We build underwater craft to order, one customer at a time. Survey and recovery contractors want a one-person tethered submersible with two working arms, for jobs too deep for divers.

1. Five craft a year.
2. Working depth 700 m, with the pilot in air at normal pressure. Windows certified to ASME PVHO-1.
3. Pilots weigh 55 to 95 kg. Most work is in the open sea, some in brackish water of density 1.010.
4. The pilot sees both hands at work with the naked eye.
5. Each arm lifts 25 kg at up to 1 m from its shoulder. A damaged arm must not put oil into the sea.
6. The craft holds station in a current of 0.7 m/s on the bow or 0.3 m/s on the beam.
7. The ship supplies 1,500 V DC through 800 m of tether with two 4 mm² cores. Plan on about 12.5 kW at the craft. Everything outside the cabin is IP68.
8. If the ship's power fails, the pilot can live aboard for 72 hours and bring the craft up without electricity. Back on deck, the pilot can unlatch the way out from inside.
9. At most 1,700 kg in air without the pilot, 2.5 m long and 1.9 m wide. It must pass a container door 2.28 m high and stand on deck unaided.
10. Parts and labour should stay under 400,000 euros a craft. Five craft a year won't pay for expensive tooling.
11. We have machine, plate, tube, welding, plastics and electronics shops, and a pressure-test tank. Foundries, forges, moulders, composite winders, gear cutters, printing bureaus and subsea suppliers take our small orders.

## Design

**What 700 m and 1,700 kg leave room for**

At 700 m the sea presses with 1,025 × 9.81 × 700 = 7.0 MPa. The craft must also weigh what it displaces, so every litre of cabin costs a kilogram. A pilot seated in a 1.5 m sphere displaces 1.77 m³, which needs 1,810 kg to sink, and that breaks the limit. A prone pilot fits a tube 590 mm inside, in a cabin 1,820 mm long.

The tube is wound glass and epoxy, 650 mm outside with a 30 mm wall. Its hoop stress is 7.0 × 325 / 30 = 76 MPa. It weighs about 114 kg; the same tube in aluminium would weigh 155 kg. Aluminium rings bonded into its ends carry the seals and fittings.

**A window that is also the door**

The pilot has to see both hands, so the head lies in an acrylic hemisphere at the bow, bought with its certificate. A separate hatch would cut a man-sized hole in the wound tube. Instead the dome, in its own ring, is the hatch. It swings up on a hinge with two gas springs, and a catch holds it if both fail. Two hooks draw it onto a soft O-ring, and the sea then presses it home. Their spindles pass through the bow ring to levers beside the pilot's shoulders.

The stern closes with a conical cap. Turned from solid it would start as a 430 kg billet, so it is sand-cast in A356 and only flange and boss are machined. It must be ordered in the T6 temper, because the strength depends on it.

**A hull that shortens**

The tube loses about 1.7 mm of length at depth. A side beam bolted to both rings would fight that. Each beam is therefore bolted to the bow ring and slides on the stern ring between acetal pads. The couch and roof trays are screwed to the bow ring and slide in the stern ring on a frame of their own.

**Ten thrusters of one kind**

Taking the whole front of 1.72 × 2.13 m as solid, with a drag coefficient of 1, 0.7 m/s gives ½ × 1,025 × 0.7² × 3.66 = 920 N. Two large stern thrusters could push that hard, but they would need a second motor size for the vertical and sideways work. One small unit built fifty times a year is cheaper, and losing one matters less.

Each has a direct-drive 1 kW motor of 5.4 N m; the propeller should take about 5 N m at 1,600 rpm and give some 235 N. Six push along the craft, four of them toed 25°: 2 × 235 + 4 × 235 × cos 25° = 1,320 N. Two lean 16° and lift 450 N. Two push sideways, above the tanks. A double-row ball bearing takes the thrust, and a waist in the housing passes it to the saddle.

The housings are filled with oil at 0.5 bar above the sea, so they need no pressure-proof walls or seals. They are turned aluminium. Propellers, ducts and guard rings are sintered nylon, which needs no mould.

**Arms that run on seawater**

Electric joints would need a sealed reducer and a brake at every axis. Oil cylinders are strong enough, but a torn hose would spill. Seawater at 100 bar needs no return line, and shut valves lock every cylinder but the jaw's. One pump of 7 l/min feeds both arms.

With 25 kg at the grip, 1.1 m from the lift axis, the load alone makes 270 N m; with the arm's own weight I estimate 404 N m.

| Axis | Needed, estimated | Least available, load outboard of the joint |
|---|---|---|
| Lift | 404 N m | 9.42 kN × 45.1 mm = 425 N m |
| Elbow | 217 N m | 8.04 kN × 32.7 mm = 263 N m |
| Wrist pitch | 91 N m | 3.78 kN × 28.4 mm = 107 N m |

The swing cylinder gives at least 206 N m. Wrist roll comes from a rack on a pinion, 2.7 kN × 17.5 mm = 47 N m before friction. The links are pairs of 12 mm stainless plates, laser-cut and reamed, on stainless pins in polymer bushes that don't swell. The lift cylinder's pull puts 9.4 kN / (2 × 25 × 13.5 mm) = 14 MPa on the lift pin's two bushes. Pump, valves and the cylinders for swing, lift, elbow and wrist pitch are bought.

**Weighing the same with any pilot**

A ballast tank would have to be pumped out against 70 bar. Steel plates bolted under the deck before the dive do the job: each weighs 3.4 kg in the sea, and four seats hold sixteen, or 54 kg. Brackish water carries less, and there a pilot of more than about 85 kg would sink the craft. For such jobs two foam blocks of 11 l each are bolted on under the dome: 22 × (1.010 − 0.38) = 14 kg, which makes the limit 99 kg. For the open sea they slide forward off their rods, as a light pilot would otherwise need more plates than the seats hold. Foam-filled tanks sit high and the heavy equipment low, so the craft rights itself and needs no roll control.

**Frame, cage and tooling**

Five craft a year rule out dies. The lower frame, cage and top frame are 316 tube and laser-cut plate, welded in jigs. Side beams, struts and the thruster brackets on the beams are aluminium, to save weight. Zinc anodes protect the mixed metals. Polyethylene fenders float round steel pillars, so struts and cage don't stand on plastic. Tanks and floats are rotationally moulded, in the cheapest moulds for hollow shapes this size.

**Power, cables and a dead tether**

Ten thrusters at 3.5 A, the pump at 5 A and the 24 V circuits at about 2 A make 42 A at 300 V, close to 12.5 kW. The tether's 7 ohm lose 63 V at 9 A, about 4 %. A converter on deck steps 1,500 V down, and two oil-filled pods distribute it. Only 24 V and signals enter the cabin. Cables are tied along the cage. Ten of each arm's twelve hoses arch over the valve blocks, which gives the joints their slack.

The drop weight is 300 × 900 × 50 mm of steel, 106 kg. Shedding it gives (106 − 14) × 9.81 = 0.9 kN of lift. It and the tether each hang on a pin that a hand-worked screw pump draws. Four 10 l cylinders hold 8,000 l of oxygen; a resting pilot needs some 1,300 l in 72 hours. Of the battery's 35 Ah, fans, telephone and instruments take 0.25 A, or 18 Ah. The two scrubbers' 12 kg of soda lime take up about 1,200 l of carbon dioxide against some 1,100 l, too close to count as shown.

**Order of assembly and service**

- Weld and paint the frames, and bond the rings to the tube.
- Slide the cabin frame in from the stern and close the cap.
- Fit foam, deck equipment and gas cylinders, then the arms and bumpers.
- Lower the hull, complete with its hatch, into its saddles.
- Add side beams with thrusters, the top frame and the side cages.
- Run the cables, fill with oil, and trim in a tank.

A thruster comes off with two strap screws and one connector. Scrubbers come out through the hatch without tools.

**Check against the brief**

1. Five a year: met; no piece needs a die.
2. 700 m: hull and cap to be proved in the pressure tank. The dome comes certified.
3. Pilots: by estimate 51 to 105 kg at sea, and up to 99 kg in brackish water with the two foam blocks on. An error of 4 kg in 1,400 kg would undo that, so it isn't shown until the craft is weighed and trimmed. I expect the craft to hang some 3° down by the bow. The short cabin will also cramp tall pilots, so it needs a mock-up.
4. View: to be tested in that mock-up, with the two foam blocks under the dome.
5. Arms: by estimate the cylinders lift 25 kg, except with the forearm folded fully back under a lowered upper arm, 20° from level, where the elbow pulls with only 197 N m against 217 × cos 20° = 204 N m. The hand is then below the runners. Opened by 5° the elbow pulls with 6.03 kN × 39.1 mm = 236 N m, so for now the pilot must fold a full load no closer than that. The rod's pin must move from 70 to 80 mm from the elbow, for 6.03 kN × 38.6 mm = 233 N m; the longer stroke's fit is to be worked out. Reach is 1.2 m from the swing axis; lift, and grip on smooth objects, are to be tested. In mid-water two loaded arms add 490 N, more than the 450 N of lift, so two trim plates are left off for such lifts: 450 + 2 × 3.4 × 9.81 = 517 N. That is only 5% to spare on an estimated thrust, and the loads pull the bow down, so this lift is to be tested too. In brackish water a pilot of more than 92 kg has no two plates to leave off, and there it is missed: the blocks must grow by some 5 l in all. A torn arm hose spills only seawater. The jaws let go when power fails, so a dead craft isn't held down, but the load is lost. Finds must therefore come aboard in a basket on the ship's own line, never in the jaws.
6. Current: 1,320 N against 920 N on the bow. On the beam, 216 N against 235 N from one cross thruster, with the other helping in reverse. The 235 N is for still water, and the tether's own drag isn't counted. At 24 mm, like its termination's tip, 100 m of it across 0.7 m/s adds ½ × 1,025 × 0.7² × 2.4 × 1.2 = 720 N, more than the 400 N to spare. So the ship must hang it from a clump weight near the craft; the free length is to be worked out, and holding station tested. The cross thrusters sit high and will heel the craft.
7. Power: 42 A × 300 V = 12.6 kW leaves the main converter, and its own loss comes on top, so 12.5 kW isn't shown. Peaks of 67 A at 300 V would reach 20 kW, which is more than planned, so the control software holds the craft's whole draw to 42 A. That limit must come down by the converter's loss; it and the sealing are to be tested.
8. Emergency: shedding the weight gives 0.9 kN to come up with, without electricity. The releases, scrubber life and latch effort are to be tested; if the scrubbers fall short, more soda lime must be carried. The bow hatch must stay shut afloat, so the pilot waits for the crane. Missed if the craft snags, as arms and thrusters can't be shed. One more hand pump must free both arms from the deck, by a line through the unused middle of the stern cap and with hoses that pull apart; the pump's place and the arms' feet are to be worked out. The cap has no room for ten more lines, so for a snagged thruster the ship must keep a second vehicle ready that can cut the craft free at 700 m within the 72 hours.
9. Size: met, at 2.2 × 1.72 × 2.13 m against 2.5 × 1.9 × 2.28 m, and the craft stands on its own two runners. Mass is estimated at 1,400 kg, to be weighed.
10. Price: not costed; parts and labour must be added up against the 400,000 euros before release. The single thruster type, cast cap, die-free plate work and bought cylinders serve it.

**What is still open, and what the ship brings**

- Not yet in the model that follows, and holding up its release: shedding the arms, the larger brackish blocks and the elbow pin's new place.
- These the ship must bring to every dive: the basket, the clump weight, the second vehicle. The buyer must be asked for all three; no answer is in yet.

design.py (build123d, millimetres) builds the pieces and their assembly, and ends with product, the parts list, where each made piece names the folder of its shop programs. Its other words: bodies: what moves as one, the first standing still; joins: how the copies of a body hold; joints: a tree, each at 0 in the pose drawn; stops: copies that meet at the end of a range; loops: pins that close a linkage; couples: gears, screws, belts and cables; followers: pushed along until they touch; cables: drawn only; order: each copy with the way it comes from, and how far; show: about six seconds of the product at work; yearly: how many are made in a year; spec: the ratings, loads, sizes and flows of such a product; drives: what moves each axis; tools: tool points with their payload; balances: it walks, flies, swims or balances; tolerances: datums, sizes and fits that matter, by piece. Part 1 of 6:

FILE: design.py
"""X runs aft from the middle of the dome, y to starboard, z up from the underside of the runners."""
import math
from collections import defaultdict, namedtuple

from build123d import *


SIDES = {"port": -1, "starboard": 1}
PITCH = {3: 0.5, 4: 0.7, 5: 0.8, 6: 1, 8: 1.25, 10: 1.5, 12: 1.75, 16: 2}
CLEAR = {3: 3.4, 4: 4.5, 5: 5.5, 6: 6.6, 8: 9, 10: 11, 12: 13.5, 16: 17.5}
FINE = 1.5  # pitch of glands, penetrators, valves and housing threads
PORT_D, PORT_PITCH, PORT_CORE = 9.73, 0.907, 8.8  # G1/8
GLAND_D, GLAND_H, CONNECTOR_H, SPOT_FACE = 16, 24, 40, 24
PLUG_D, PLUG_PITCH = 10, 1  # fills, vents and drains the oil
LEAD = 0.5  # lead-in of seats and pins
RUN = 0.05  # running clearance, off the shaft
PRESS, BEARING_PRESS = 0.08, 0.01
PLATE = 12

# Pressure hull, for 700 m: 76 MPa of hoop stress, and it buckles at three times that depth
HULL_Z, HULL_R, HULL_BORE = 1085, 325, 295
HULL_X = (100, 1080)
RING_R, RING_BORE, RING_L, RING_SPIGOT, BOND = 350, 280, 45, 80, 0.3
RING_SIDE, RING_TOP = 340, 342  # flats for the side beams and the hinge
BEAM_BOLT_Z = 30
SLIDE_PAD, SLIDE_PIN, SLIDE = (40, 100, 4.5), 16, 3  # the hull is 1.7 mm shorter at depth, so its stern ring slides on the side beams
SLIDE_PLAY = 0.5  # between the beam and each pad, so that the shoulder screws seat and clamp nothing
SLIDE_FLAT = RING_SIDE - SLIDE_PLAY - SLIDE_PAD[2]
SEAL_R, SEAL_CORD, SEAL_GROOVE = 302, 5.33, (7.2, 4.2)
DOVETAIL_MOUTH, DOVETAIL_LIP, DOVETAIL_ANGLE, DOVETAIL_ENTRY = 4.8, 0.4, 60, 9  # narrower than the cord, so the hatch's seal stays in when it is laid bare
DOVETAIL_FLOOR = DOVETAIL_MOUTH + 2 * (SEAL_GROOVE[1] - DOVETAIL_LIP) / math.tan(math.radians(DOVETAIL_ANGLE))
DOME_X, DOME_R, DOME_BORE = -10, 330, 280
DOME_FLANGE, DOME_FLANGE_L, DOME_PLAY = 336, 28, 1.5  # the acrylic has room to grow with heat and water
GASKET, GASKET_R, GASKET_PROUD, DOME_SEAL_R = 2, (283, 323), 0.4, 330  # the gasket bears the dome and an O-ring seals it
DOME_SEAT = DOME_FLANGE_L + GASKET_PROUD
HATCH_L = HULL_X[0] - RING_L - DOME_X
RETAINER_T, RETAINER_PCR, RETAINER_SCREWS = 10, 344, 12
GUARD_D, GUARD_R, GUARD_BEND, GUARD_NOSE, GUARD_ANGLES = 25, 365, 300, -400, (90, 210, 330)
HUB_D, HUB_X = 45, (-425, -360)
KNOB_X, KNOB_ANGLE, KNOB_R, KNOB_D, KNOB_THREAD = -376, 55, 115, 60, 16
HINGE, HINGE_W, HINGE_OPEN = (72, 371), 100, 80  # x, and height above the hull's axis
HINGE_SCREWS, HINGE_SUNK, HINGE_FLOOR = [(90, -25), (90, 25)], [(68, -25), (68, 25)], 10  # the front pair is sunk under the pin
HINGE_FOOT, HINGE_FOOT_X = (35, 20), 19.5  # a bar on a flat of the hatch ring, behind the dome's seat, carries the hinge arms
HINGE_FOOT_SCREWS = [(35, y) for y in (-38, -18, 18, 38)]  # M10: 3.5 kN each with the hatch open
QUADRANT_R, QUADRANT_FACE, QUADRANT_FLOOR = 80, 40, 54  # a catch drops into its notch and holds the hatch open; aft and up from the hinge, when open
CATCH_PIVOT, CATCH_TOOTH, CATCH_PLAY, CATCH_PIN = (160, 55), 6, 3, 12  # the pivot lies under the line of the pull, so the load draws the tooth in
CATCH_HEEL, CATCH_HOLE, CATCH_LUG_T, CATCH_GAP = (12, 22, 5), 12.2, 8, 13
SPRING_CRANK, SPRING_ANCHOR = (90, 157), (480, 1500)  # two gas springs balance the hatch: radius and angle of their crank, x and z of their anchor
SPRING_D, SPRING_ROD, SPRING_IN, SPRING_STROKE, SPRING_PIN = 28, 10, 385, 110, 12
LATCH_ANGLES, LATCH_X, CATCH_X, LATCH_T, ROLLER_D = (210, 330), 78, 32, 8, 20  # one beside each shoulder; the hinge is the third point
LATCH_SHIM, LATCH_OVER, LATCH_DRAW = 1.2, 4, 1.5  # a hook goes so many degrees past the line of its pull; its ramp draws the hatch onto the seal
LATCH_STOP = (90, 7)  # x, and degrees round the ring from the spindle, of the screw that an open hook lies against
SPINDLE_D, SPINDLE_SEALS, LATCH_SPACER, LEVER_L = 16, (-15, -30), (24, 28), 100  # through the bow ring, so that the pilot can get out
WAVE_WASHER = (17.2, 24, 0.25, 0.9)  # bore, outside, thickness, working height
HULL_PORTS = {"vent": 28, "port": 40, "relief": 66, "starboard": 140}  # degrees round the bow ring from port: equalising valve, oxygen, relief valve
HULL_PORT_FACE, HULL_STEM, HULL_VALVE_R = RING_R - 1, 14, RING_BORE - 1
CAP_R, CAP_WALL, CAP_FLANGE, CAP_FLANGE_T, CAP_PCR, CAP_SCREWS = 312, 28, 339, 30, 328, 12
CAP_CONE, CAP_BOSS_Z, PENETRATOR_D, PENETRATOR_PCR = 30, (405, 445), 20, 58  # the cone makes the cabin 1820 long
STERN_PORTS = {"telephone": "Penetrator", "depth": "Depth sensor", "battery": "Penetrator", "cabin": "Penetrator", "tether": "Tube penetrator", "weight": "Tube penetrator"}
CAP_X = HULL_X[1] + RING_L
COIL_R, COIL_AT = 125, -31  # each oxygen line has two turns on the hull's side, which give as the hull shrinks

# Cabin
FLOOR_Z, FLOOR_W, FLOOR_T, FLOOR_X, FLOOR_LIP = -205, 330, 3, (60, 1200), 40
ROOF_Z, ROOF_W, ROOF_X, ROOF_TONGUE = 245, 264, (120, 1060), 140
CABIN_BEARERS, FLOOR_SCREW_Y, ROOF_SCREW_Y = (78, 1100), 135, 50  # they stand in the metal rings, clear of the tube, which shrinks at depth
BEARER_NOTCH, STERN_FRAME_BORE = (124, 42), 266
PANEL_X, PANEL_ANGLES, PANEL_W, PANEL_L, PANEL_H = 16, {"port": 302, "starboard": 238}, 110, 135, 65  # on the hatch, so that they swing out of the way in
PANEL_T, PANEL_FOOT, PANEL_TAPER = 4, (37, 24), (12, 52)
PANEL_SCREWS, PANEL_NUT = [(12, 0), (30, 0)], {6: (0.75, 8, 2), 22: (FINE, 27, 5)}  # thread: pitch, flats, height
SWITCHES = [(-35 - 30 * i, y) for i in range(4) for y in (-44, 44)]  # six for the arm; the front two work a scrubber, and the lamps (port) or the pump
JOYSTICK_AT, BUTTON_AT = (-34, 0), (-102, 0)
COMMAND_BOARD, COMMAND_AT = (130, 90), (210, 50)
COMMAND_SOCKETS = {**{name: (-51 + 11 * i, -38) for i, name in enumerate(("24 V", "battery", "stop button", "contactor", "port scrubber", "starboard scrubber", "telephone", "bus"))}, "depth": (40, -38), "display": (48, -22),
                   "port joystick": (-45, 14), "port switches": (-45, 37), "starboard joystick": (15, 14), "starboard switches": (15, 37),
                   "port fan switch": (-26, 14), "starboard fan switch": (38, 14), "emergency battery": (-6, 14)}  # their first pins
VALVE_BOARD, VALVE_SOCKETS = (130, 90), [14.5 * (i - 3) + 2 for i in range(7)]  # six valves and the lamps
BOARD_EDGE, BOARD_T, STANDOFF = 5, 1.6, 10
SCRUBBER, SCRUBBER_AT, SCRUBBER_FEET, FAN_L = (600, 120, 100), (740, 67), 250, 30  # the two hold 14 l of soda lime, for 72 hours
HANGER_STUD, KEYHOLE, SCRUBBER_LUG = (8, 14, 3), (8.5, 16, 18), -345  # neck, head, its height; slot, mouth, length; the thumb screw is within reach of the hatch
MASTER_SWITCH, MASTER_SWITCH_AT, MASTER_SWITCH_FEET = (44, 50, 36), (108, -15), 14  # over the pilot's head
TELEPHONE, TELEPHONE_AT, TELEPHONE_FEET = (110, 80, 50), (200, -75), 40
CABIN_BATTERY_X, CABIN_BATTERY_FEET = 420, 135
RELEASE_PUMP, RELEASE_PUMP_AT, RELEASE_PUMP_FEET = (110, 34, 40), (90, 40), (10, 45)
RELEASE_LEVER, RELEASE_STOW, RELEASE_SWING = (140, 10, 46), 20, 80  # length, thickness, reach; it lies outboard, lower than the couch, and swings up beside the pilot's chin
PAD_X = (150, 1080)

# Lower frame
SIDE_Y = 545  # plane of tanks, posts, fenders and lower frame
FRAME_D, FRAME_WALL, FRAME_BEND = 40, 3, 80
FRAME_X, FRAME_Z, FRAME_JOINT = (-235, 1275), (65, 440), 975
UPRIGHTS, CROSS_BEAMS, CROSS_BEAM = (95, 535, 945), (-105, 180, 870, 1190), (8, 70)
TUBE_D, TUBE_WALL, SLEEVE_D = 32, 3, 16
PILLAR_D, FENDER_HOLE = 25, 28  # struts and cage stand on steel pillars, and the fender floats round them
RUNNER, RUNNER_X, RUNNER_BOLTS = (50, 45), (60, 1260), (250, 675, 1100)
FENDER_D, FENDER_X = 80, (-215, 1420)
FENDER_Z = FRAME_Z[1] + (FRAME_D + FENDER_D) / 2
FENDER_TOP = FENDER_Z + FENDER_D / 2
FENDER_BAND, FENDER_BANDS, FENDER_BAND_LOW = (80, 3), {"Rib foot": 195, "Stern foot": 1215}, -65  # degrees round the fender from outboard
LASHINGS = (225, 734, 1155)
STEP_X, STEP_W, STEP_T, STEP_BLOCK, STEP_BLOCK_X = (350, 850), 80, 12, 50, (570, 790)
STEP_POST_X, STEP_POST_D, STEP_BLOCK_BOLTS = 430, 18, (600, 760)
STEP_BOLTS = (STEP_POST_X, *STEP_BLOCK_BOLTS)
DECK_T, DECK_X, DECK_Y = 8, (-175, 1260), 500
DECK_Z = FRAME_Z[0] + TUBE_D / 2 + DECK_T
DECK_WINDOWS = [(255, 340, 230, 170), (255, -340, 230, 170), (315, 0, 220, 300), (620, 8, 140, 250), (805, 0, 90, 300), (800, 375, 330, 170), (520, 335, 100, 230), (1075, 335, 90, 230), (895, -395, 260, 130), (1070, -160, 130, 120)]  # x, y, length, width
BEARERS, SADDLES, LINER = (130, 1080), (390, 880), 3
BOTTLE_D, BOTTLE_L, BOTTLE_Y, BOTTLE_Z, BOTTLE_X = 170, 600, 390, 620, (-100, 1300)
STRAP_T, STRAP_BEND, STRAP_GAP = 3, 4, 3
STRAP_DROP = STRAP_T + STRAP_BEND + STRAP_GAP  # from the axis of what a strap holds down to its cradle's ears
STRAP_EAR = 15  # from what it holds to its screws
STRAP_LUG = 20
COMB_X, COMB_H, COMB_T = (-170, 130), 40, 5  # from the strap that it stands on
STEM_T, CAMERA_AT = 8, (-215, 400)

# Cage
POST_X, POST_TOP, POST_KNEE, POST_FOOT, POST_BEND = (-438, 1538), 1480, 770, 238, 110
RAIL_D, RAIL_WALL, RAIL_Y, RAIL_Z, RAIL_BEND = 28, 2.5, 780, (833, 1320), 90
RIBS, RIB_KNEE, RIB_HEAD = (255, 1240), (690, 1105), (660, 1295)
HEAD_T, HEAD_SCREWS = 10, (665, 710)
STUB_D = 25
COLLAR, COLLAR_BORE, COLLAR_SCREWS = (40, 80), 32.3, (-25, 25)
POST_COLLARS, RIB_COLLARS = (858, 1310), (362, 50)  # their middles: heights on a post, lengths along the two tubes of a rib
BAND_CLAMPS = {"port": (988,), "starboard": (985, 1043, 1162)}
FOOT_T, FOOT_W = 6, 50
FEET = {"Bow foot": ((-235, -75), (-140, -95)), "Rib foot": ((195, 305), (212, 290)), "Stern foot": ((1115, 1340), (1135, 1180))}  # ends, bolts
FOOT_TOP = FENDER_TOP + FOOT_T
STRUTS, STRUT_D, STRUT_END, STRUT_BEND = (170, 328, 1015), 30, 70, 120
STRUT_TIES = (0.3, 0.8, 0.88)  # shares of its slope
BEAM, BEAM_X = (30, 110), (60, 1440)
BEAM_Y, BEAM_TOP, BEAM_UNDER = RING_SIDE + BEAM[0] / 2, HULL_Z + BEAM[1] / 2, HULL_Z - BEAM[1] / 2
BRIDGES = (RIBS[0] + (HEAD_T + PLATE) / 2, RIBS[1] - (HEAD_T + PLATE) / 2)
PYLON, SPRING_WINDOW = (80, 1695), (40, 70, 1510)  # half width and top; width, height and middle
SPINE_Z, EYE_AT = (HULL_Z + HULL_R + 30, 1575), (560, 1670)  # the eye stands over the centre of gravity
TANK_R, TANK_WALL, TANK_Z, DISC_D, DISC_T = 145, 6, 1465, 80, 10
TANK_X, TANK_L = sum(POST_X) / 2, POST_X[1] - POST_X[0] - TUBE_D - 2 * (DISC_T + 3)
CRADLE_AHEAD, CRADLE_STAYS = 120, [(-65, -153), (65, -153)]  # ahead of each bridge; across and up from the axis of the tank
FLOAT_X, FLOAT_R, FLOAT_FLAT, FLOAT_WALL, SHELF_Z = 1045, 245, 234, 6, 1643
MARKER_AT, MARKER_R, MARKER_SKIRT = (945, -420), 165, 25
BEAD, MARKER_BEAD_Z = 2.5, 47
WELL_D, WELL_DEPTH = 40, 22  # the foam is poured through it, and it hides the nut
HOOP_D, HOOP_Y, HOOP_X, HOOP_BOW, HOOP_BEND = 25, 410, (-275, 330), 40, 75
BUFFER_D, BUFFER_X = 70, -165
HOOP_Z = TANK_Z + math.sqrt((TANK_R + BUFFER_D / 2) ** 2 - (SIDE_Y - HOOP_Y) ** 2)
BEACON_AT, SOUNDER_AT = (1090, -745), (-455, 592, 900)
TRANSDUCER, TRANSDUCER_AT = (140, 105), (46, 290, 1492)

# Blocks of syntactic foam, which make the craft with its heaviest pilot a little lighter than the sea
BAYS = [(a + PLATE / 2, b - PLATE / 2) for a, b in zip((BEARERS[0], *SADDLES), (*SADDLES, BEARERS[1]))]
BLOCKS = {  # extent in x, y and z
    "Top block": ((BRIDGES[0] + PLATE / 2, BRIDGES[1] - PLATE / 2), (64, 368), (SPINE_Z[0], 1625)),
    "Nose block": ((-110, BEARERS[0] - PLATE / 2), (STEM_T / 2, 455), (425, 528)),
    "Brackish block": ((-90, BEARERS[0] - PLATE / 2), (STEM_T / 2, 275), (528, 720)),  # on the nose block, between the stem and a gas cylinder
    "Bow block": (BAYS[0], (-275, 275), (425, 750)),
    "Middle block": (BAYS[1], (-275, 275), (425, 750)),
    "Aft block": (BAYS[2], (-275, 275), (425, 750)),
    "Fore deck block": ((25, 495), (-205, 205), (DECK_Z, DECK_Z + 330)),
    "Aft deck block": ((500, 740), (-150, 165), (DECK_Z, DECK_Z + 330)),
}
TOP_BLOCK_SCREWS, BLOCK_RODS, BLOCK_ROD_L = [(100, 1520), (220, 1465)], [(-150, 457), (150, 457)], 1240  # y, z
BRACKISH_ROD, BRACKISH_ROD_L = (150, 624), 275  # y, z; screwed into the bow block
BAY_WINGS = ((-475, 475), BLOCKS["Nose block"][2])  # under the gas cylinders
DECK_BLOCK_SCREWS = {name: [(x, y) for x in (a + 25, b - 25) for y in (c + 30, d - 30)] for name, ((a, b), (c, d), (floor, _)) in BLOCKS.items() if floor == DECK_Z}

# Bumpers
BUMPER_T, BUMPER_TOP = 20, 350
BUMPER_LOW = FRAME_Z[0] - FRAME_D / 2
BUMPER_POSTS = [(-125, 692), (-42, 698), (-135, 590), (-55, 594)]
BUMPER_RODS = [(-222, 425), (-188, 425)]
BUMPER_BOLTS = (-120, -30)

# Thruster: z runs with the flow, from the middle of the propeller
PROP_R, PROP_HUB, PROP_L, PROP_PITCH, BLADES = 97, 18, 34, 120, 3  # at this pitch it takes 5 N m at 1,600 rpm, standing still
BLADE_L, BLADE_W, BLADE_EDGE = 22, 15, 1.5
DUCT_BORE, DUCT_R, DUCT_L, GUARD_RING = 100, 119, 96, (110, -46, -4)
DUCT_COVER, COVER_SCREWS = (84, 84, 3), [(x, z) for x in (-28, 28) for z in (-26, 26)]
SPIDER_Z, SPIDER_SEAT, STAY_W, STAY_SCREW, STAY_ANGLES = (-44, -24), 44, 8, 6, (90, 210, 330)
BODY_D, BODY_Z, TAIL_Z, NOSE_Z = 68, (-249, -78), -322, -19
BODY_GROOVES, TAIL_CONE, CONNECTOR_Z = (-112, -122), (-300, 26), -288  # the cone: where it begins, and across its tip
SPIGOT_D, SPIGOT_THREAD, SPIGOT_LAND, SPIGOT_L, SPIGOT_GROOVE = 63, 62, 6.5, 17, 59.9
TAIL_PILOT, TAIL_SEAL, TAIL_SCREW, TAIL_SCREWS = (64, 9), 13.3, 5, (60, 180, 300)  # the tail is pushed straight home, so its leads don't twist
STATOR_D, STATOR_Z, ROTOR_D, WINDING = 58, (-204, -104), 38, 8
SHAFT_D, SHAFT_CORE, SHAFT_TAIL, SHAFT_TIP, DRIVE_PIN_Z = 12, 16, 8, 8, -14
SEAL_WEB, FLOOD_R, FLOOD_D = (-30, -27), 15, (2, 3)  # the shaft seals back onto a web whose bore is open to the sea, so neither holds more than the oil's 0.5 bar
FRONT_BEARING_Z, REAR_BEARING_Z = -58, -222
BORE_CLIP, SHAFT_CLIP = (33.7, 1.3, 1.2), (11.5, 1.1, 1)  # DIN 472 32 and DIN 471 12: the groove, its width, and the ring's thickness
BEARING_SPRING, BEARING_SLIDE = (17.8, 21.6, 0.3, 1.2), 0.02  # the tail bearing floats against a wave washer, 2.06 high when free
CARRIER_Z, LEAD_R = (BODY_Z[0] + SPIGOT_L, -214), 18  # the tail cap holds the carrier against its shoulder
DRIVER_BAY, DRIVER_Z, DRIVER_L = 42, -276, 30
CLAMP_Z, CLAMP_H, CLAMP_W, CLAMP_D = -150, BEAM[1] / 2, 25, 66  # the saddle sits in a waist of the housing, and so takes the thrust
CLAMP_SCREW = CLAMP_D / 2 + STRAP_EAR
BOW_THRUSTER, CANTED_THRUSTER = (37, 620, HULL_Z), (540, 650, 985)
UPPER_THRUSTER, LOWER_THRUSTER = (1495, 490, BEAM_TOP + PLATE + CLAMP_H), (1595, 400, 900)
TOE, CANT = 25, 16
CROSS_OFFSET, CROSS_Y, CROSS_Z = 125, 190, 1740  # their jets pass over the tanks
HANGER_X, HANGER_BOLTS = (1350, 1440), [(x, z) for x in (1320, 1368) for z in (1070, 1112)]
ANODE_PLATE, ANODE_PLATE_AT, ANODE_SCREWS = (50, 44, 5), (572, 1084), [(y, z) for y in (-17, 17) for z in (-14, 14)]  # on the canted bracket

# Lamp: z runs with the light, from the trunnions
LAMP_D, LAMP_BACK, LAMP_FACE, LAMP_THREAD, LAMP_ROOM = 120, -68, 23, 108, 80
BEZEL_Z, BEZEL_OPEN, GLASS, FLUTES = (9, 48), 84, (100, 19), 12
FLUTE_L = 12
YOKE_T, YOKE_W, YOKE_L = 5, 26, 92
LAMP_ARM_Z, LAMP_ARM_L, LAMP_LUG_AT, LAMP_LUG_T = 950, 146, (-225, 640), 12

# Equipment on the deck
POD_R, POD_BORE, POD_X, POD_Y, POD_H, POD_CAP = 125, 105, (100, 410), 340, 145, 30
POD_BAND_X = 335
POD_PCR, POD_SCREWS, POD_FOOT, POD_SEAL = 118, (45, 135, 225, 315), 50, 109
POD_GLANDS = [(72 * math.cos(math.radians(a)), 72 * math.sin(math.radians(a))) for a in range(0, 181, 30)]
POD_PLUGS, POWER_GLAND, POWER_GLAND_H, POWER_CABLE = [(0, -99), (0, 99)], 25, 32, 16  # drain and vent; the 300 V cable has cores of 10 mm2
LEAK_PROBE, LEAK_PROBE_AT, LEAK_SOCKET = (20, 8, 10), (-30, -88), (20, -36)  # low on the front cap, where water gathers
CHASSIS_Z, CHASSIS_W, CHASSIS_L, CHASSIS_SCREWS = -45, 160, 300, [(-35, -66), (35, -66)]
MANIFOLD, MANIFOLD_AT, VALVE_PITCH, VALVE_D = (60, 290, 80), (-45, 345), 42, 20
MANIFOLD_BOLTS = [(-19, -134), (-19, 134)]
GALLERY_Z, PORT_Z, SPILL_Z, FEED_L, FEED_NIPPLE, REGULATOR_L = 12, (36, 64), 50, 24, 32, 30
CAVITY = [(VALVE_D - FINE, 21), (17, 35), (15.5, 49), (14, 57)]  # diameter and depth: port B, spill, port A, pressure; a seal lies below each step
VALVE_Y = [(i - 2.5) * VALVE_PITCH for i in range(6)]
PUMP_AT, PUMP_BOLTS, PUMP_RAIL = (585, -300), [(x, y) for x in (-62, 62) for y in (-130, 130)], 28
BATTERY_AT, BATTERY_BOLTS = (875, -395), [(x, y) for x in (-190, 190) for y in (-55, 55)]
SUPPLY_AT, SUPPLY, SUPPLY_GLAND = (800, 370), (340, 170, 125), (25, 80)  # steps the tether's 1500 V down; its glands: length, height
COMPENSATOR_AT, COMPENSATOR_BOLTS = (1090, -160), [(x, y) for x in (-110, 110) for y in (-85, 85)]
WEIGHT, WEIGHT_AT, WEIGHT_Z = (300, 900, 50), (sum(CROSS_BEAMS[2:]) / 2, 50), 30  # between two beams and well off the ground, where it balances the arms and the battery
TRIM, TRIM_STUDS, TRIM_STUD_L = (200, 210, PLATE), 70, 70  # a plate weighs 3.4 kg in the sea, and each seat under the deck takes up to four
TRIM_SEATS = {(305, -215): 0, (305, 215): 0, (760, -250): 2, (760, 250): 2}  # plates for a pilot of 85 kg in brackish water, with its two blocks on; in sea water without them, none for 105 kg, all sixteen for 50 kg
TETHER_AT, TETHER_H = (1215, 60), 55
TOGGLE_L, TOGGLE_FORK, TOGGLE_SWING = 60, (32, 38, 40), 96.5  # the tether swivels on it: between its pins; where fork and slot begin, and the fork's height; degrees each way
RELEASE_GAP, RELEASE_PIN, RELEASE_THREAD, RELEASE_STROKE = 24, 16, 24, 35  # weight and tether each hang by an eye on a pin between two lugs
EYE_BOLT, EYE_HOLE, EYE_T, EYE_SLOT = (20, 2.5, 100), 18, 22, 44  # DIN 444: thread, pitch, length
ANODES = [(x, s * y) for x, y in ((255, 468), (690, 195), (920, 195)) for s in (-1, 1)]

# Arm. Links lie in XY with X along them
ARM_AT, ARM_POSE = (-290, 150), {"port": 88, "starboard": 80}  # degrees swung outboard
SWING_RANGE, LIFT_RANGE, ELBOW_RANGE, WRIST_RANGE, ROLL_RANGE, JAW_RANGE = (-12, 88), 100, 120, 100, 180, 37
SHOULDER, LIFT_Z, UPPER_ARM, FOREARM, FOLD = 100, 70, 450, 350, 30
WRIST_STOW = 45  # the hand bends no further back from the forearm, so it can't reach the dome
NARROW, WIDE, BASE_GAP = 44, 72, 94  # between the plates of shoulder and forearm, upper arm and wrist, base
HUB_H, HUB_BACK, HUB_FRONT = 90, 24, 38
HUB_ROW, HUB_DOWELS = [(27, -10), (27, 10)], [(27, -30), (27, 30)]  # the dowels carry the arm's moment, and the screws only hold the cheeks on
HUB_Z = DECK_Z + PLATE + BASE_GAP / 2
CRANK, CRANK_ANGLE, CRANK_T = 60, 130, 20
BASE_BOLTS = [(x, y) for x in (140, 240) for y in (0, 100)]  # M12 on a 100 mm square: aft, inboard
SWING_ANCHOR = (280, 50)
LIFT_LEVER, LIFT_ANCHOR = (80, 120), (335, 20)  # levers: radius, angle; anchors: x, y on their link
ELBOW_LEVER, ELBOW_ANCHOR = 70, (125, -45)
WRIST_LEVER, WRIST_ANCHOR, FOREARM_TIE = (45, 95), (120, 32), (245, -6)
STUD = {16: 10, 20: 12, 25: 16}  # pin: its threaded ends; nuts at 16, 28 and 70 N m draw them with 8, 12 and 22 kN, which with the twist is 180 MPa against 205
STUD_RUN_OUT = 5  # inside the plate; a relief would neck the thread
BUSH = {16: (18, 12, 24, 1), 20: (23, 13.5, 30, 1.5), 25: (28, 13.5, 35, 1.5)}  # outside, length, flange, flange's thickness
ROLL_X, ROLL_H, ROLL_SCREWS, ROLL_DOWELS = (30, 110), 52, [(41, 0)], [(41, -18), (41, 18)]
MODULE, TEETH, PRESSURE_ANGLE, PINION_X, PINION_W, BACKLASH = 2.5, 14, 25, 80, 24, 0.15  # 150 MPa at the root when it stalls
PISTON_D, RACK_OFFSET, RACK_L, RACK_FLAT, RACK_GAPS = 25, 3.5, 128, 94, 11
RACK_NOSE, PISTON_LAND, PASSAGE = (12, 5), 7, 4  # a piston stops on its nose, short of the port
RACK_Z = MODULE * TEETH / 2 + RACK_OFFSET
POT, POT_BORE, POT_SCREWS = (58, 34, 77), 71, [(-22, 5), (22, 5)]
PALM_X, PALM_H, PALM_W, JAW_W, PALM_PIN = (112, 194), 48, 52, 36, 122
FORK_ROOT = 3.2  # leaves a flat for the gland's flange
JAW_FLOOR, JAW_GLAND, JAW_GLAND_D, JAW_ROD, JAW_PORTS = 138, 16, 27, 12, (140.5, 175.5)
JAW_PILOT, JAW_PLAY = 10, 0.2  # the piston rides on its seal, so that steel doesn't rub on steel
FINGER_AT, FINGER_L, HORN, LINK_L, LINK_T, CROSSHEAD_T = (272, 13), 95, (40, 72), 48, 9.7, 16

X, Y, Z = Vector(1, 0, 0), Vector(0, 1, 0), Vector(0, 0, 1)
UP = (Align.CENTER, Align.CENTER, Align.MIN)


def polar(radius, angle):
    return radius * math.cos(math.radians(angle)), radius * math.sin(math.radians(angle))


def at(origin, z=Z, x=None):
    return Location(Plane(origin=origin, x_dir=x, z_dir=z))


def belt(*wheels):
    """The outline that a belt takes anticlockwise round (x, y, radius); a negative radius presses on it from outside."""
    spans = []
    for (x0, y0, r0), (x1, y1, r1) in zip(wheels, wheels[1:] + wheels[:1]):
        normal = math.atan2(y1 - y0, x1 - x0) - math.acos((r0 - r1) / math.hypot(x1 - x0, y1 - y0))
        c, s = math.cos(normal), math.sin(normal)
        spans.append((normal, (x0 + r0 * c, y0 + r0 * s), (x1 + r1 * c, y1 + r1 * s)))
    with BuildSketch(mode=Mode.PRIVATE) as sketch:
        with BuildLine():
            for (x, y, r), (before, _, start), (after, end, ahead) in zip(wheels, spans[-1:] + spans, spans):
                if r:
                    middle = before + ((after - before) % math.tau if r > 0 else -((before - after) % math.tau)) / 2
                    ThreePointArc(start, (x + r * math.cos(middle), y + r * math.sin(middle)), end)
                Line(end, ahead)
        make_face()
    return sketch.sketch


def rounded(*corners):
    """A polygon through (x, y, corner radius), either way round."""
    if sum(a[0] * b[1] - a[1] * b[0] for a, b in zip(corners, corners[1:] + corners[:1])) < 0:
        corners = corners[::-1]
    wheels = []
    for before, (x, y, r), after in zip(corners[-1:] + corners, corners, corners[1:] + corners[:1]):
        a, b = (Vector(p[0] - x, p[1] - y).normalized() for p in (before, after))
        centre = Vector(x, y) + (a + b) * (r / a.cross(b).length if r else 0)
        wheels.append((centre.X, centre.Y, r if b.cross(a).Z > 0 else -r))
    return belt(*wheels)


def both_ways(*half):
    """Corners of a shape that is symmetric about its Y axis."""
    return (*half, *[(-x, y, r) for x, y, r in half[::-1]])


def section(*points):
    """Half the section of a turned piece, through (radius, z) or (radius, z, corner radius)."""
    return Plane.XZ * rounded(*[(*p, 0)[:3] for p in points]).face()


def bore(points, along, d, depth):
    with Locations(*[at(p, along) for p in points]):
        Cylinder(d / 2, depth, align=UP, mode=Mode.SUBTRACT)


def lead_in(points, along, d):
    with Locations(*[at(p, along) for p in points]):
        Cone(d / 2 + LEAD, d / 2, LEAD, align=UP, mode=Mode.SUBTRACT)


def seat(points, along, d, depth):
    """A reamed or bored hole with a lead-in at its mouth."""
    bore(points, along, d, depth)
    lead_in(points, along, d)


def tapped(points, along, d, depth, spare=3):
    """A blind thread, with its core hole `spare` pitches deeper."""
    pitch = PITCH.get(d, FINE)
    bore(points, along, d, depth)
    bore(points, along, round(d - pitch + 0.01, 1), depth + spare * pitch)


def holes(points, d, depth, z=0):
    bore([(x, y, z) for x, y in points], Z, d, depth)


def boss(start, along, d, length):
    with Locations(at(start, along)):
        Cylinder(d / 2, length, align=UP)


def block(x, y, z, mode=Mode.ADD):
    with Locations((x[0], y[0], z[0])):
        Box(x[1] - x[0], y[1] - y[0], z[1] - z[0], align=Align.MIN, mode=mode)


def hexagon(across_flats, z, height):
    with BuildSketch(Plane.XY.offset(z), mode=Mode.PRIVATE) as sketch:
        RegularPolygon(across_flats / 2, 6, major_radius=False)
    extrude(sketch.sketch, height)


def bent(points, radius, d, wall=None):
    """A tube or rod along a line with rounded corners."""
    with BuildPart(mode=Mode.PRIVATE) as part:
        with BuildLine() as line:
            FilletPolyline(*points, radius=radius)
        with BuildSketch(Plane(origin=points[0], z_dir=Vector(points[1]) - Vector(points[0]))):
            Circle(d / 2)
            if wall:
                Circle(d / 2 - wall, mode=Mode.SUBTRACT)
        sweep(path=line.wire())
    return part.part


def notch(centre, along, d):
    """The saddle where a tube of diameter d crosses."""
    bore([Vector(centre) - Vector(along).normalized() * d], along, d, 2 * d)


# ---------------------------------------------------------------- standard parts
SCREW_HEAD = {3: (5.5, 2.5), 4: (7, 3), 5: (8.5, 4), 6: (10, 5), 8: (13, 6), 10: (16, 8), 12: (18, 10)}  # head, key
LOCK_NUT = {4: (7, 3.2, 5), 6: (10, 5.2, 7), 8: (13, 6.8, 9.2), 10: (16, 8.4, 11.4), 12: (18, 10.8, 14.4), 16: (24, 14.8, 19.6)}  # flats, hexagon, height


def make_screw(d, length):
    head, key = SCREW_HEAD[d]
    with BuildPart() as part:
        revolve(section((0, -length), (d / 2 - 0.4, -length), (d / 2, 0.4 - length), (d / 2, 0), (head / 2, 0), (head / 2, 0.9 * d), (head / 2 - 0.1 * d, d), (0, d)))
        with BuildSketch(Plane.XY.offset(d)):
            RegularPolygon(key / 2, 6, major_radius=False)
        extrude(amount=-0.55 * d, mode=Mode.SUBTRACT)
    return part.part


def make_nut(d):
    flats, body, height = LOCK_NUT[d]
    with BuildPart() as part:
        hexagon(flats, 0, body)
        boss((0, 0, body), Z, 0.9 * flats, height - body)
        holes([(0, 0)], d, height)
    return part.part


def make_sleeve(inside, outside, length, z=0):
    """Washers, gaskets and other plain rings."""
    with BuildPart() as part:
        boss((0, 0, z), Z, outside, length)
        holes([(0, 0)], inside, length, z)
    return part.part


def make_rod(d, length, z=0):
    """Dowels and threaded rods."""
    with BuildPart() as part:
        boss((0, 0, z), Z, d, length)
        chamfer(part.edges().filter_by(GeomType.CIRCLE), 0.08 * d)
    return part.part


def make_o_ring(inside, cord):
    with BuildPart() as part:
        Torus((inside + cord) / 2, cord / 2)
    return part.part


def make_shoulder_screw(d, length, thread, reach):
    """ISO 7379; the shoulder seats on z = 0."""
    with BuildPart() as part:
        boss((0, 0, -reach), Z, thread, reach)
        boss((0, 0, 0), Z, d - RUN, length)
        boss((0, 0, length), Z, 1.5 * d + 1, 0.7 * d)
        with BuildSketch(Plane.XY.offset(length + 0.7 * d)):
            RegularPolygon(d / 4, 6, major_radius=False)
        extrude(amount=-0.4 * d, mode=Mode.SUBTRACT)
    return part.part


def make_bush(d):
    """Flanged polymer bush; the flange seats on z = 0."""
    outside, length, flange, t = BUSH[d]
    with BuildPart() as part:
        revolve(section((d / 2, t), (flange / 2, t), (flange / 2, 0), (outside / 2, 0), (outside / 2, t - length + 0.8), (outside / 2 - 0.4, t - length), (d / 2, t - length)))
    return part.part


def make_gland(d, passage, reach, height):
    """Glands, penetrators and hose fittings: a thread below z = 0, a hexagon and a nut above."""
    with BuildPart() as part:
        boss((0, 0, -reach), Z, d, reach)
        hexagon(round(d + 4), 0, 0.3 * height)
        revolve(section((0, 0), (d / 2 + 1, 0), (d / 2 + 1, 0.75 * height), (d / 2 - 1, height), (0, height)))
        holes([(0, 0)], passage, reach + height, -reach)
    return part.part


def make_connector(passes_oil=True):
    """A bulkhead socket with its moulded plug and locking sleeve. A lamp's is solid: its pins are sealed in glass."""
    with BuildPart() as part:
        boss((0, 0, -11), Z, GLAND_D, 11)
        hexagon(20, 0, 6)
        revolve(section((0, 0), (8, 0), (8, 8), (11, 8), (11, 26, 1), (8, 26), (6, CONNECTOR_H), (0, CONNECTOR_H)))
        if passes_oil:
            holes([(0, 0)], 8, CONNECTOR_H + 11, -11)
    return part.part


def make_oil_plug():
    with BuildPart() as part:
        revolve(section((0, -8), (PLUG_D / 2, -8), (PLUG_D / 2, 0), (8, 0), (8, 3), (0, 3)))
        hexagon(12, 3, 9)
    return part.part


def make_blank_plug():
    with BuildPart() as part:
        boss((0, 0, 0), -Z, POWER_GLAND, 12)
        hexagon(POWER_GLAND + 4, 0, 7)
    return part.part


def make_bore_circlip():
    """Sprung into its groove; it thins toward its lugs."""
    r, width, gap = BORE_CLIP[0] / 2, 3.2, 6.6
    with BuildPart() as part:
        with BuildSketch():
            Circle(r)
            with Locations((0, -0.2 * width)):
                Circle(r - 0.8 * width, mode=Mode.SUBTRACT)
            with Locations(*pair((0, -12.7), 5.8)):
                Circle(2.8)
                Circle(1.25, mode=Mode.SUBTRACT)  # for the pliers
            Rectangle(gap, 2 * r, align=(Align.CENTER, Align.MAX), mode=Mode.SUBTRACT)
        extrude(amount=BORE_CLIP[2])
    return part.part


def make_shaft_circlip():
    r, width, gap = SHAFT_CLIP[0] / 2, 1.8, 3.3
    with BuildPart() as part:
        with BuildSketch():
            with Locations((0, 0.2 * width)):
                Circle(r + 0.8 * width)
            with Locations(*pair((0, -6.5), 3.3)):
                Circle(1.8)
                Circle(0.85, mode=Mode.SUBTRACT)
            Circle(r, mode=Mode.SUBTRACT)
            Rectangle(gap, 2 * r, align=(Align.CENTER, Align.MAX), mode=Mode.SUBTRACT)
        extrude(amount=SHAFT_CLIP[2])
    return part.part


def make_wave_washer(inside, outside, t, height):
    rim = lambda d: Edge.make_spline([(*polar(d / 2, a), (height - t) / 2 * (1 + polar(1, 3 * a)[0])) for a in range(0, 360, 10)], periodic=True)
    with BuildPart() as part:
        extrude(Face.make_surface_from_curves(rim(inside), rim(outside)), t, dir=Z)
    return part.part


def make_feed_fitting(nipple=True):
    """A banjo, whose nipple points along X; without it, a plug."""
    with BuildPart() as part:
        boss((0, 0, -11), Z, GLAND_D, 11)
        if nipple:
            boss((0, 0, 0), Z, 22, FEED_L - 5)
            boss((0, 0, FEED_L / 2), X, 13, FEED_NIPPLE)
        hexagon(19, FEED_L - 5 if nipple else 0, 6)
    return part.part


CLINCH_HOLE = 8.7


def make_clinch_nut():
    with BuildPart() as part:
        revolve(section((3, -0.9), (CLINCH_HOLE / 2, -0.9), (CLINCH_HOLE / 2, 0), (5.5, 0), (5.5, 4), (3, 4)))
    return part.part


def make_thumb_screw():
    with BuildPart() as part:
        revolve(section((0, -12), (3, -12), (3, 0), (6, 0), (6, 10), (12, 10), (12, 15, 1), (0, 15)))
    return part.part


def make_standoff():
    with BuildPart() as part:
        hexagon(5.5, 0, STANDOFF)
        boss((0, 0, 0), -Z, 3, 5)
        bore([(0, 0, STANDOFF)], -Z, 3, 7)
    return part.part


# ---------------------------------------------------------------- pressure hull
def make_hull_tube():
    return make_sleeve(2 * HULL_BORE, 2 * HULL_R, HULL_X[1] - HULL_X[0])


def seal_groove(radius, width, depth, z, floor=None):
    """With a wider floor, it is a dovetail."""
    floor = floor or width
    revolve(section((radius - width / 2, z), (radius + width / 2, z), (radius + floor / 2, z - depth), (radius - floor / 2, z - depth)), mode=Mode.SUBTRACT)


def ring_of(radius, count):
    return [polar(radius, 360 / count * (i + 0.5)) for i in range(count)]


def end_ring(side):
    """Bonded into the hull; its sealing face lies on z = 0, with Y up."""
    with BuildPart(mode=Mode.PRIVATE) as part:
        boss((0, 0, -RING_L), Z, 2 * RING_R, RING_L)
        boss((0, 0, -RING_L), -Z, 2 * (HULL_BORE - BOND), RING_SPIGOT)
        bore([(0, 0, 0)], -Z, 2 * RING_BORE, RING_L + RING_SPIGOT)
        for s in (-1, 1):
            block(sorted((s * side, s * RING_R)), (-RING_R, RING_R), (-RING_L, 0), Mode.SUBTRACT)
            tapped([(s * side, y, -RING_L / 2) for y in (-BEAM_BOLT_Z, BEAM_BOLT_Z)], X * -s, 12, 24)
    return part.part


def stop_angle(latch_angle):
    """Both levers open upward."""
    return latch_angle + math.copysign(LATCH_STOP[1], latch_angle - 270)


def make_bow_ring():
    face = HULL_X[0] - RING_L
    with BuildPart() as part:
        add(end_ring(RING_SIDE))
        seal_groove(SEAL_R, DOVETAIL_MOUTH, DOVETAIL_LIP, 0)  # a blunt lip doesn't nick the cord
        seal_groove(SEAL_R, DOVETAIL_MOUTH, SEAL_GROOVE[1] - DOVETAIL_LIP, -DOVETAIL_LIP, DOVETAIL_FLOOR)
        bore([(0, SEAL_R, 0)], -Z, DOVETAIL_ENTRY, SEAL_GROOVE[1])  # lets the cutter in, and a pick under the seal
        block((-RING_R, RING_R), (RING_TOP, RING_R), (-RING_L, 0), Mode.SUBTRACT)
        tapped([(y, RING_TOP, face - x) for x, y in HINGE_SCREWS + HINGE_SUNK], -Y, 8, 18)
        for angle in LATCH_ANGLES:
            seat([(*polar(RING_R, angle), face - LATCH_X)], polar(-1, angle), SPINDLE_D, RING_R - RING_BORE + 1)
            tapped([(*polar(RING_R, stop_angle(angle)), face - LATCH_STOP[0])], polar(-1, stop_angle(angle)), 8, 18)
        for angle in HULL_PORTS.values():
            with Locations(Rot(0, 0, angle) * Pos(HULL_PORT_FACE, 0, -RING_L)):
                Box(RING_L, RING_R, RING_L, align=(Align.MIN, Align.CENTER, Align.MIN), mode=Mode.SUBTRACT)  # flat for its seal
            for d, floor in ((GLAND_D, HULL_PORT_FACE - GLAND_D), (GLAND_D - FINE, RING_BORE - 1)):
                bore([(*polar(RING_R, angle), face - LATCH_X)], polar(-1, angle), d, RING_R - floor)
        for s in (-1, 1):
            tapped([(0, s * (RING_BORE - 0.1), face - CABIN_BEARERS[0])], Y * s, 6, 18)
    return part.part


def make_stern_ring():
    with BuildPart() as part:
        add(end_ring(SLIDE_FLAT))
        seal_groove(SEAL_R, *SEAL_GROOVE, 0)
        tapped([(*p, 0) for p in ring_of(CAP_PCR, CAP_SCREWS)], -Z, 8, 18)
    return part.part


def make_slide_pad():
    with BuildPart() as part:
        with BuildSketch():
            RectangleRounded(*SLIDE_PAD[:2], 6)
        extrude(amount=SLIDE_PAD[2])
        holes([(0, -BEAM_BOLT_Z), (0, BEAM_BOLT_Z)], SLIDE_PIN + 0.3, SLIDE_PAD[2])
    return part.part


def cap_cone(radius, z):
    """Where the cone that leaves a sphere of that radius passes height z."""
    r, start = polar(radius, CAP_CONE)
    return r - (z - start) * math.tan(math.radians(CAP_CONE)), z


def cap_section(stock=0):
    """Flange, round shoulder, cone and the flat end for the penetrators, with stock on the two faces that are machined."""
    inner, (under, over) = CAP_R - CAP_WALL, CAP_BOSS_Z
    at_height = lambda radius, z: (math.sqrt(radius**2 - z**2), z)
    foot, start, flat = at_height(CAP_R, CAP_FLANGE_T), at_height(inner, 12), cap_cone(inner, under)
    with BuildSketch(Plane.XZ, mode=Mode.PRIVATE) as sketch:
        with BuildLine():
            Polyline(start, (start[0] + 0.5 + stock / 24, -stock), (CAP_FLANGE + stock / 30, -stock), (CAP_FLANGE - 1, CAP_FLANGE_T), foot)
            RadiusArc(foot, polar(CAP_R, CAP_CONE), -CAP_R)
            Polyline(polar(CAP_R, CAP_CONE), cap_cone(CAP_R, over + stock), (0, over + stock), (0, under), flat, polar(inner, CAP_CONE))
            RadiusArc(polar(inner, CAP_CONE), start, inner)
        make_face()
        for corner, radius in ((foot, 5), (flat, 25)):
            fillet(sketch.vertices().sort_by_distance(corner)[0], radius)
    return sketch.sketch


PENETRATORS = {name: polar(PENETRATOR_PCR, 360 / len(STERN_PORTS) * i) for i, name in enumerate(STERN_PORTS)}


def make_stern_cap():
    with BuildPart() as part:
        revolve(cap_section())
        holes(ring_of(CAP_PCR, CAP_SCREWS), CLEAR[8], CAP_FLANGE_T)
        holes(PENETRATORS.values(), PENETRATOR_D, CAP_R, CAP_BOSS_Z[0] - 1)
    return part.part


def make_depth_sensor():
    """Screwed in from the sea; its cable leaves inside."""
    with BuildPart() as part:
        boss((0, 0, 0), -Z, PENETRATOR_D, 40)
        hexagon(27, 0, 10)
        boss((0, 0, 10), Z, 22, 14)
    return part.part


TUBE_UNION = (-58, 30)  # the ends of its two nuts


def make_tube_penetrator():
    """A release line ends in a compression nut on each side of the hull."""
    inside, outside = TUBE_UNION
    with BuildPart() as part:
        boss((0, 0, 0), -Z, PENETRATOR_D, 40)
        hexagon(27, 0, 10)
        boss((0, 0, inside), Z, 11, outside - inside)
        for z in (inside, outside - 13):
            hexagon(14, z, 13)
        holes([(0, 0)], PASSAGE, outside - inside, inside)
        for z, way in ((inside, Z), (outside, -Z)):
            bore([(0, 0, z)], way, 6, 15)
    return part.part


def hull_stem(length):
    """The thread that holds a fitting in the bow ring, and its stem into the cabin."""
    boss((0, 0, 0), -Z, GLAND_D, 13)
    boss((0, 0, 0), -Z, HULL_STEM, HULL_PORT_FACE - HULL_VALVE_R + length)
    hexagon(20, 0, 8)


def make_oxygen_penetrator():
    """A banjo, whose nipple points along X."""
    with BuildPart() as part:
        hull_stem(12)
        boss((0, 0, 8), Z, 19, 14)
        boss((0, 0, 15), X, 11, 22)
    return part.part


def make_relief_valve():
    with BuildPart() as part:
        hull_stem(12)
        revolve(section((0, 8), (9, 8), (9, 28), (13, 28), (13, 42, 3), (0, 42)))
    return part.part


def make_vent_valve():
    """Its spindle has a knurled head outside, and the vent head's wheel in the cabin."""
    with BuildPart() as part:
        hull_stem(12)
        revolve(section((0, 8), (4, 8), (4, 11), (13, 11), (13, 21, 2), (0, 21)))
    return part.part


VENT_OUTLET = (16, 0, 22)


def make_vent_head():
    """Screwed onto the vent valve's stem; Z points inward, and a hull valve sits on its outlet, along X."""
    x, _, z = VENT_OUTLET
    with BuildPart() as part:
        revolve(section((0, 0), (12, 0), (12, 36), (4, 36), (4, 44), (20, 44), (20, 54, 3), (0, 54)))
        holes(ring_of(23, 6), 12, 10, 44)  # grip
        boss((0, 0, z), X, 18, x)
        boss((0, 0, z), X, HULL_STEM, x + 12)
        holes([(0, 0)], HULL_STEM, 14)
    return part.part


HULL_VALVE_OUTLET = 26

def make_hull_valve():
    """Screwed onto a stem inside the cabin; Z points inward, and its outlet along X."""
    with BuildPart() as part:
        revolve(section((0, 0), (12, 0), (12, 40), (4, 40), (4, 46), (17, 46), (17, 56, 3), (0, 56)))
        boss((0, 0, HULL_VALVE_OUTLET), X, 13, 14)
        boss((0, 0, HULL_VALVE_OUTLET), X, PORT_D, 22)
        holes([(0, 0)], HULL_STEM, 14)
    return part.part


def make_intake_filter():
    """Keeps dirt off the seats of the relief and vent valves."""
    with BuildPart() as part:
        hexagon(14, 0, 10)
        revolve(section((0, 10), (6.5, 10), (5, 26, 2), (0, 26)))
        holes([(0, 0)], PORT_D, 10)
    return part.part


def make_oxygen_set():
    """On the hull valve's outlet by its union nut; the gauge faces along Z, to the pilot."""
    with BuildPart() as part:
        hexagon(17, 0, 12)
        revolve(section((0, 12), (17, 12), (17, 62), (6, 62), (6, 66), (19, 66), (19, 84, 2), (16, 84), (16, 82), (0, 82)))
        boss((0, 0, 40), X, 30, 36)  # dial that sets the flow
        boss((0, 0, 30), Y, 10, 30)  # for the mask
        holes([(0, 0)], PORT_D, 10)
    return part.part


def make_dome():
    with BuildPart() as part:
        Sphere(DOME_R)
        Sphere(DOME_BORE, mode=Mode.SUBTRACT)
        split(bisect_by=Plane.XY)
        add(make_sleeve(2 * DOME_BORE, 2 * DOME_FLANGE, DOME_FLANGE_L, -DOME_FLANGE_L))
    return part.part


def make_dome_gasket():
    """Cloth-reinforced sheet, bonded into its recess."""
    return make_sleeve(2 * GASKET_R[0], 2 * GASKET_R[1], GASKET)


DOME_GROOVES = [(sum(GASKET_R) / 2, GASKET_R[1] - GASKET_R[0] + 0.6, GASKET - GASKET_PROUD), (DOME_SEAL_R, SEAL_GROOVE[0], SEAL_GROOVE[1] - GASKET_PROUD)]  # radius, width, depth


def make_hatch_ring():
    """The dome's seat; its front lies on z = 0."""
    with BuildPart() as part:
        boss((0, 0, 0), -Z, 2 * RING_R, HATCH_L)
        bore([(0, 0, 0)], -Z, 2 * RING_BORE, HATCH_L)
        bore([(0, 0, 0)], -Z, 2 * (DOME_FLANGE + DOME_PLAY), DOME_SEAT)
        for groove in DOME_GROOVES:
            seal_groove(*groove, -DOME_SEAT)
        for angle in PANEL_ANGLES.values():
            tapped([(*polar(RING_BORE - 0.1, angle), DOME_X - PANEL_X - x) for x, _ in PANEL_SCREWS], polar(1, angle), 5, 14)
        tapped([(*p, 0) for p in ring_of(RETAINER_PCR, RETAINER_SCREWS)], -Z, 6, 14)
        block((-RING_R, RING_R), (RING_TOP, RING_R), (-HATCH_L, DOME_X - HINGE_FOOT_X), Mode.SUBTRACT)  # the hinge foot butts against its end
        tapped([(y, RING_TOP, DOME_X - x) for x, y in HINGE_FOOT_SCREWS], -Y, 10, 22)
        for angle in LATCH_ANGLES:
            tapped([(*polar(RING_R, angle), DOME_X - CATCH_X)], polar(-1, angle), 8, 16)
    return part.part


def make_retainer():
    with BuildPart() as part:
        with BuildSketch():
            Circle(RING_R + 2)
            with PolarLocations(GUARD_R - 8, 3, GUARD_ANGLES[0]):
                RectangleRounded(56, 46, 16)  # ears for the guard
            Circle(DOME_R + DOME_PLAY, mode=Mode.SUBTRACT)
        extrude(amount=RETAINER_T)
        holes(ring_of(RETAINER_PCR, RETAINER_SCREWS), CLEAR[6], RETAINER_T)
    return part.part


GUARD_PATH = [(GUARD_R, 0, RETAINER_T), (GUARD_R, 0, DOME_X - GUARD_NOSE), (HUB_D / 4, 0, DOME_X - GUARD_NOSE)]


def make_guard_bar():
    with BuildPart() as part:
        add(bent(GUARD_PATH, GUARD_BEND, GUARD_D, 2.5))
        notch((0, 0, DOME_X - GUARD_NOSE), Z, HUB_D)
    return part.part


def make_nose_hub():
    length = HUB_X[1] - HUB_X[0]
    with BuildPart() as part:
        boss((0, 0, 0), Z, HUB_D, length)
        chamfer(part.edges().filter_by(GeomType.CIRCLE), 1)
        tapped([(0, 0, length)], -Z, 10, 22)
        tapped([(HUB_D / 2, 0, HUB_X[1] - KNOB_X)], -X, KNOB_THREAD, 18)
    return part.part


def make_nose_cone():
    with BuildPart() as part:
        revolve(section((0, 0), (37, 0), (38, 1), (38, 12), (9, 72, 4), (0, 72)))
        tapped([(0, 0, 0)], Z, 10, 22)
    return part.part


def make_knob():
    with BuildPart() as part:
        Sphere(KNOB_D / 2)
        block((-20, 20), (-20, 20), (-KNOB_D, 2 - KNOB_D / 2), Mode.SUBTRACT)
        holes([(0, 0)], KNOB_THREAD, 24, -KNOB_D / 2)
    return part.part


def make_hinge_block():
    """X aft and Y up from the hinge's axis."""
    base, back = RING_TOP - HINGE[1], HULL_X[0] - HINGE[0]
    with BuildPart() as part:
        extrude(rounded((-16, base, 0), (back, base, 0), (back, 16, 3), (-16, 16, 12)), HINGE_W / 2, both=True)
        seat([(0, 0, HINGE_W / 2)], -Z, BUSH[16][0], HINGE_W)
        lead_in([(0, 0, -HINGE_W / 2)], Z, BUSH[16][0])
        bore([(x - HINGE[0], base, y) for x, y in HINGE_SCREWS + HINGE_SUNK], Y, CLEAR[8], 16 - base)
        bore([(x - HINGE[0], base + HINGE_FLOOR, y) for x, y in HINGE_SUNK], Y, 14, 16 - base)
    return part.part


HINGE_SPAN = HINGE_W + 2 * (BUSH[16][3] + 0.5 + PLATE)
HINGE_ROOT = [(HINGE_FOOT_X + k * HINGE_FOOT[0] - HINGE[0], RING_TOP + HINGE_FOOT[1] - HINGE[1]) for k in (0, 1)]  # the top of the foot, from the hinge's axis


def make_hinge_foot():
    """Its underside lies on z = 0."""
    half = (HINGE_SPAN + PLATE) / 2
    with BuildPart() as part:
        block((HINGE_FOOT_X, HINGE_FOOT_X + HINGE_FOOT[0]), (-half, half), (0, HINGE_FOOT[1]))
        holes(HINGE_FOOT_SCREWS, CLEAR[10], HINGE_FOOT[1])
    return part.part


def make_hinge_arm():
    """Tacked to the foot with the hatch clamped onto its seal, then welded off the ring. Its tail meets the bow ring when the hatch is open."""
    tail, nose = 30, 8
    angle = HINGE_OPEN - math.degrees(math.asin((HINGE[1] - RING_TOP - nose) / tail))
    with BuildPart() as part:
        extrude(belt(*[(*p, 0) for p in HINGE_ROOT], (0, 0, 16), (*polar(tail, angle), nose), (*polar(*SPRING_CRANK), 13)), PLATE)
        holes([(0, 0)], 16.2, PLATE)
        holes([polar(*SPRING_CRANK)], 10, PLATE)
    return part.part


def when_shut(x, y):
    """Where a point of the open hatch lies when it is shut, from the hinge's axis."""
    return polar(math.hypot(x, y), math.degrees(math.atan2(y, x)) + HINGE_OPEN)


def make_hatch_quadrant():
    """Stands between the hinge arms and reaches over the hinge block; the catch rides on its rim. It takes 3.8 kN if both springs fail."""
    heel, tip = polar(QUADRANT_R, 58), when_shut(QUADRANT_FACE, math.sqrt(QUADRANT_R**2 - QUADRANT_FACE**2))
    with BuildPart() as part:
        with BuildSketch():
            with BuildLine():
                Polyline(tip, when_shut(QUADRANT_FACE, QUADRANT_FLOOR), when_shut(15, QUADRANT_FLOOR), *HINGE_ROOT, (-20, 34), (18, 36), heel)
                RadiusArc(heel, tip, -QUADRANT_R)
            make_face()
        extrude(amount=PLATE / 2, both=True)
    return part.part


CATCH_AT = (HINGE[0] + CATCH_PIVOT[0], HULL_Z + HINGE[1] + CATCH_PIVOT[1])
CATCH_TIP = (QUADRANT_FACE - CATCH_PLAY - CATCH_TOOTH - CATCH_PIVOT[0], QUADRANT_FLOOR + CATCH_TOOTH - CATCH_PIVOT[1])
CATCH_BACK = BRIDGES[0] - PLATE / 2 - CATCH_AT[0]


def make_hatch_catch():
    """X aft and Y up from its pivot, as it lies in the notch. A finger in its eye lifts it, until its heel meets the bridge."""
    (x, y), eye = CATCH_TIP, (-100, 48)
    with BuildPart() as part:
        extrude(belt((0, 0, 16), CATCH_HEEL, (*eye, 22), (x - 2, y + 28, 8), (x, y, CATCH_TOOTH), (x + CATCH_TOOTH + 2, y + 13, -2), (x + 24, y - 20, -35)), PLATE / 2, both=True)
        holes([(0, 0)], CATCH_HOLE, PLATE, -PLATE / 2)
        holes([eye], 20, PLATE, -PLATE / 2)
    return part.part


def make_catch_lug():
    with BuildPart() as part:
        extrude(belt((CATCH_BACK, -25, 0), (CATCH_BACK, 25, 0), (0, 0, 14)), CATCH_LUG_T / 2, both=True)
        holes([(0, 0)], CATCH_PIN, CATCH_LUG_T, -CATCH_LUG_T / 2)
    return part.part


SPRING_Y = HINGE_SPAN / 2 - PLATE - SPRING_PIN / 2
SPRING_GUIDE = 325  # from the anchor to the front of the tube


def spring_eye(way):
    with BuildSketch(mode=Mode.PRIVATE) as eye:
        add(belt((0, 0, 11), (25 * way, -8 * way, 0), (25 * way, 8 * way, 0)))
        Circle(SPRING_PIN / 2 + RUN, mode=Mode.SUBTRACT)
    extrude(eye.sketch, SPRING_PIN / 2 - 0.25, both=True)


def make_spring_tube():
    """From its anchor, along X."""
    with BuildPart() as part:
        spring_eye(1)
        boss((25, 0, 0), X, SPRING_D, SPRING_GUIDE - 25)
        bore([(32, 0, 0)], X, SPRING_D - 6, SPRING_STROKE + PISTON_L)
        bore([(32, 0, 0)], X, SPRING_ROD + RUN, SPRING_GUIDE)
    return part.part


def make_spring_rod():
    """From its pin, back along X; the gas draws it in."""
    with BuildPart() as part:
        spring_eye(-1)
        boss((32 - SPRING_IN, 0, 0), X, SPRING_ROD, SPRING_IN - 32 - 25)
        boss((32 - SPRING_IN, 0, 0), X, SPRING_D - 6 - RUN, PISTON_L)
    return part.part


SPRING_SPAN = 2 * SPRING_Y - SPRING_PIN


def make_spring_anchor():
    """Welded through the spine."""
    with BuildPart() as part:
        boss((0, 0, 0), Z, STUB_D, SPRING_SPAN)
        tapped([(0, 0, 0)], Z, 10, 20)
        tapped([(0, 0, SPRING_SPAN)], -Z, 10, 20)
    return part.part


def stud_end(z, d, length):
    """Corners of a threaded end that starts at height z, and of the relief below it."""
    root = d / 2 - 0.75 * PITCH[d]
    return [(root, z - 4), (root, z), (d / 2, z), (d / 2, z + length - 1.5), (d / 2 - 1.5, z + length), (0, z + length)]


def make_hinge_pin():
    r = (16 - RUN) / 2
    with BuildPart() as part:
        revolve(section((0, -8), (11.5, -8), (12.5, -7), (12.5, 0), (r, 0), (r, HINGE_SPAN + 0.3 - LEAD), (r - LEAD, HINGE_SPAN + 0.3), *stud_end(HINGE_SPAN + 4.3, 12, 14)))
    return part.part


LATCH_BACK = (LATCH_X - CATCH_X + 1, -8, 18)
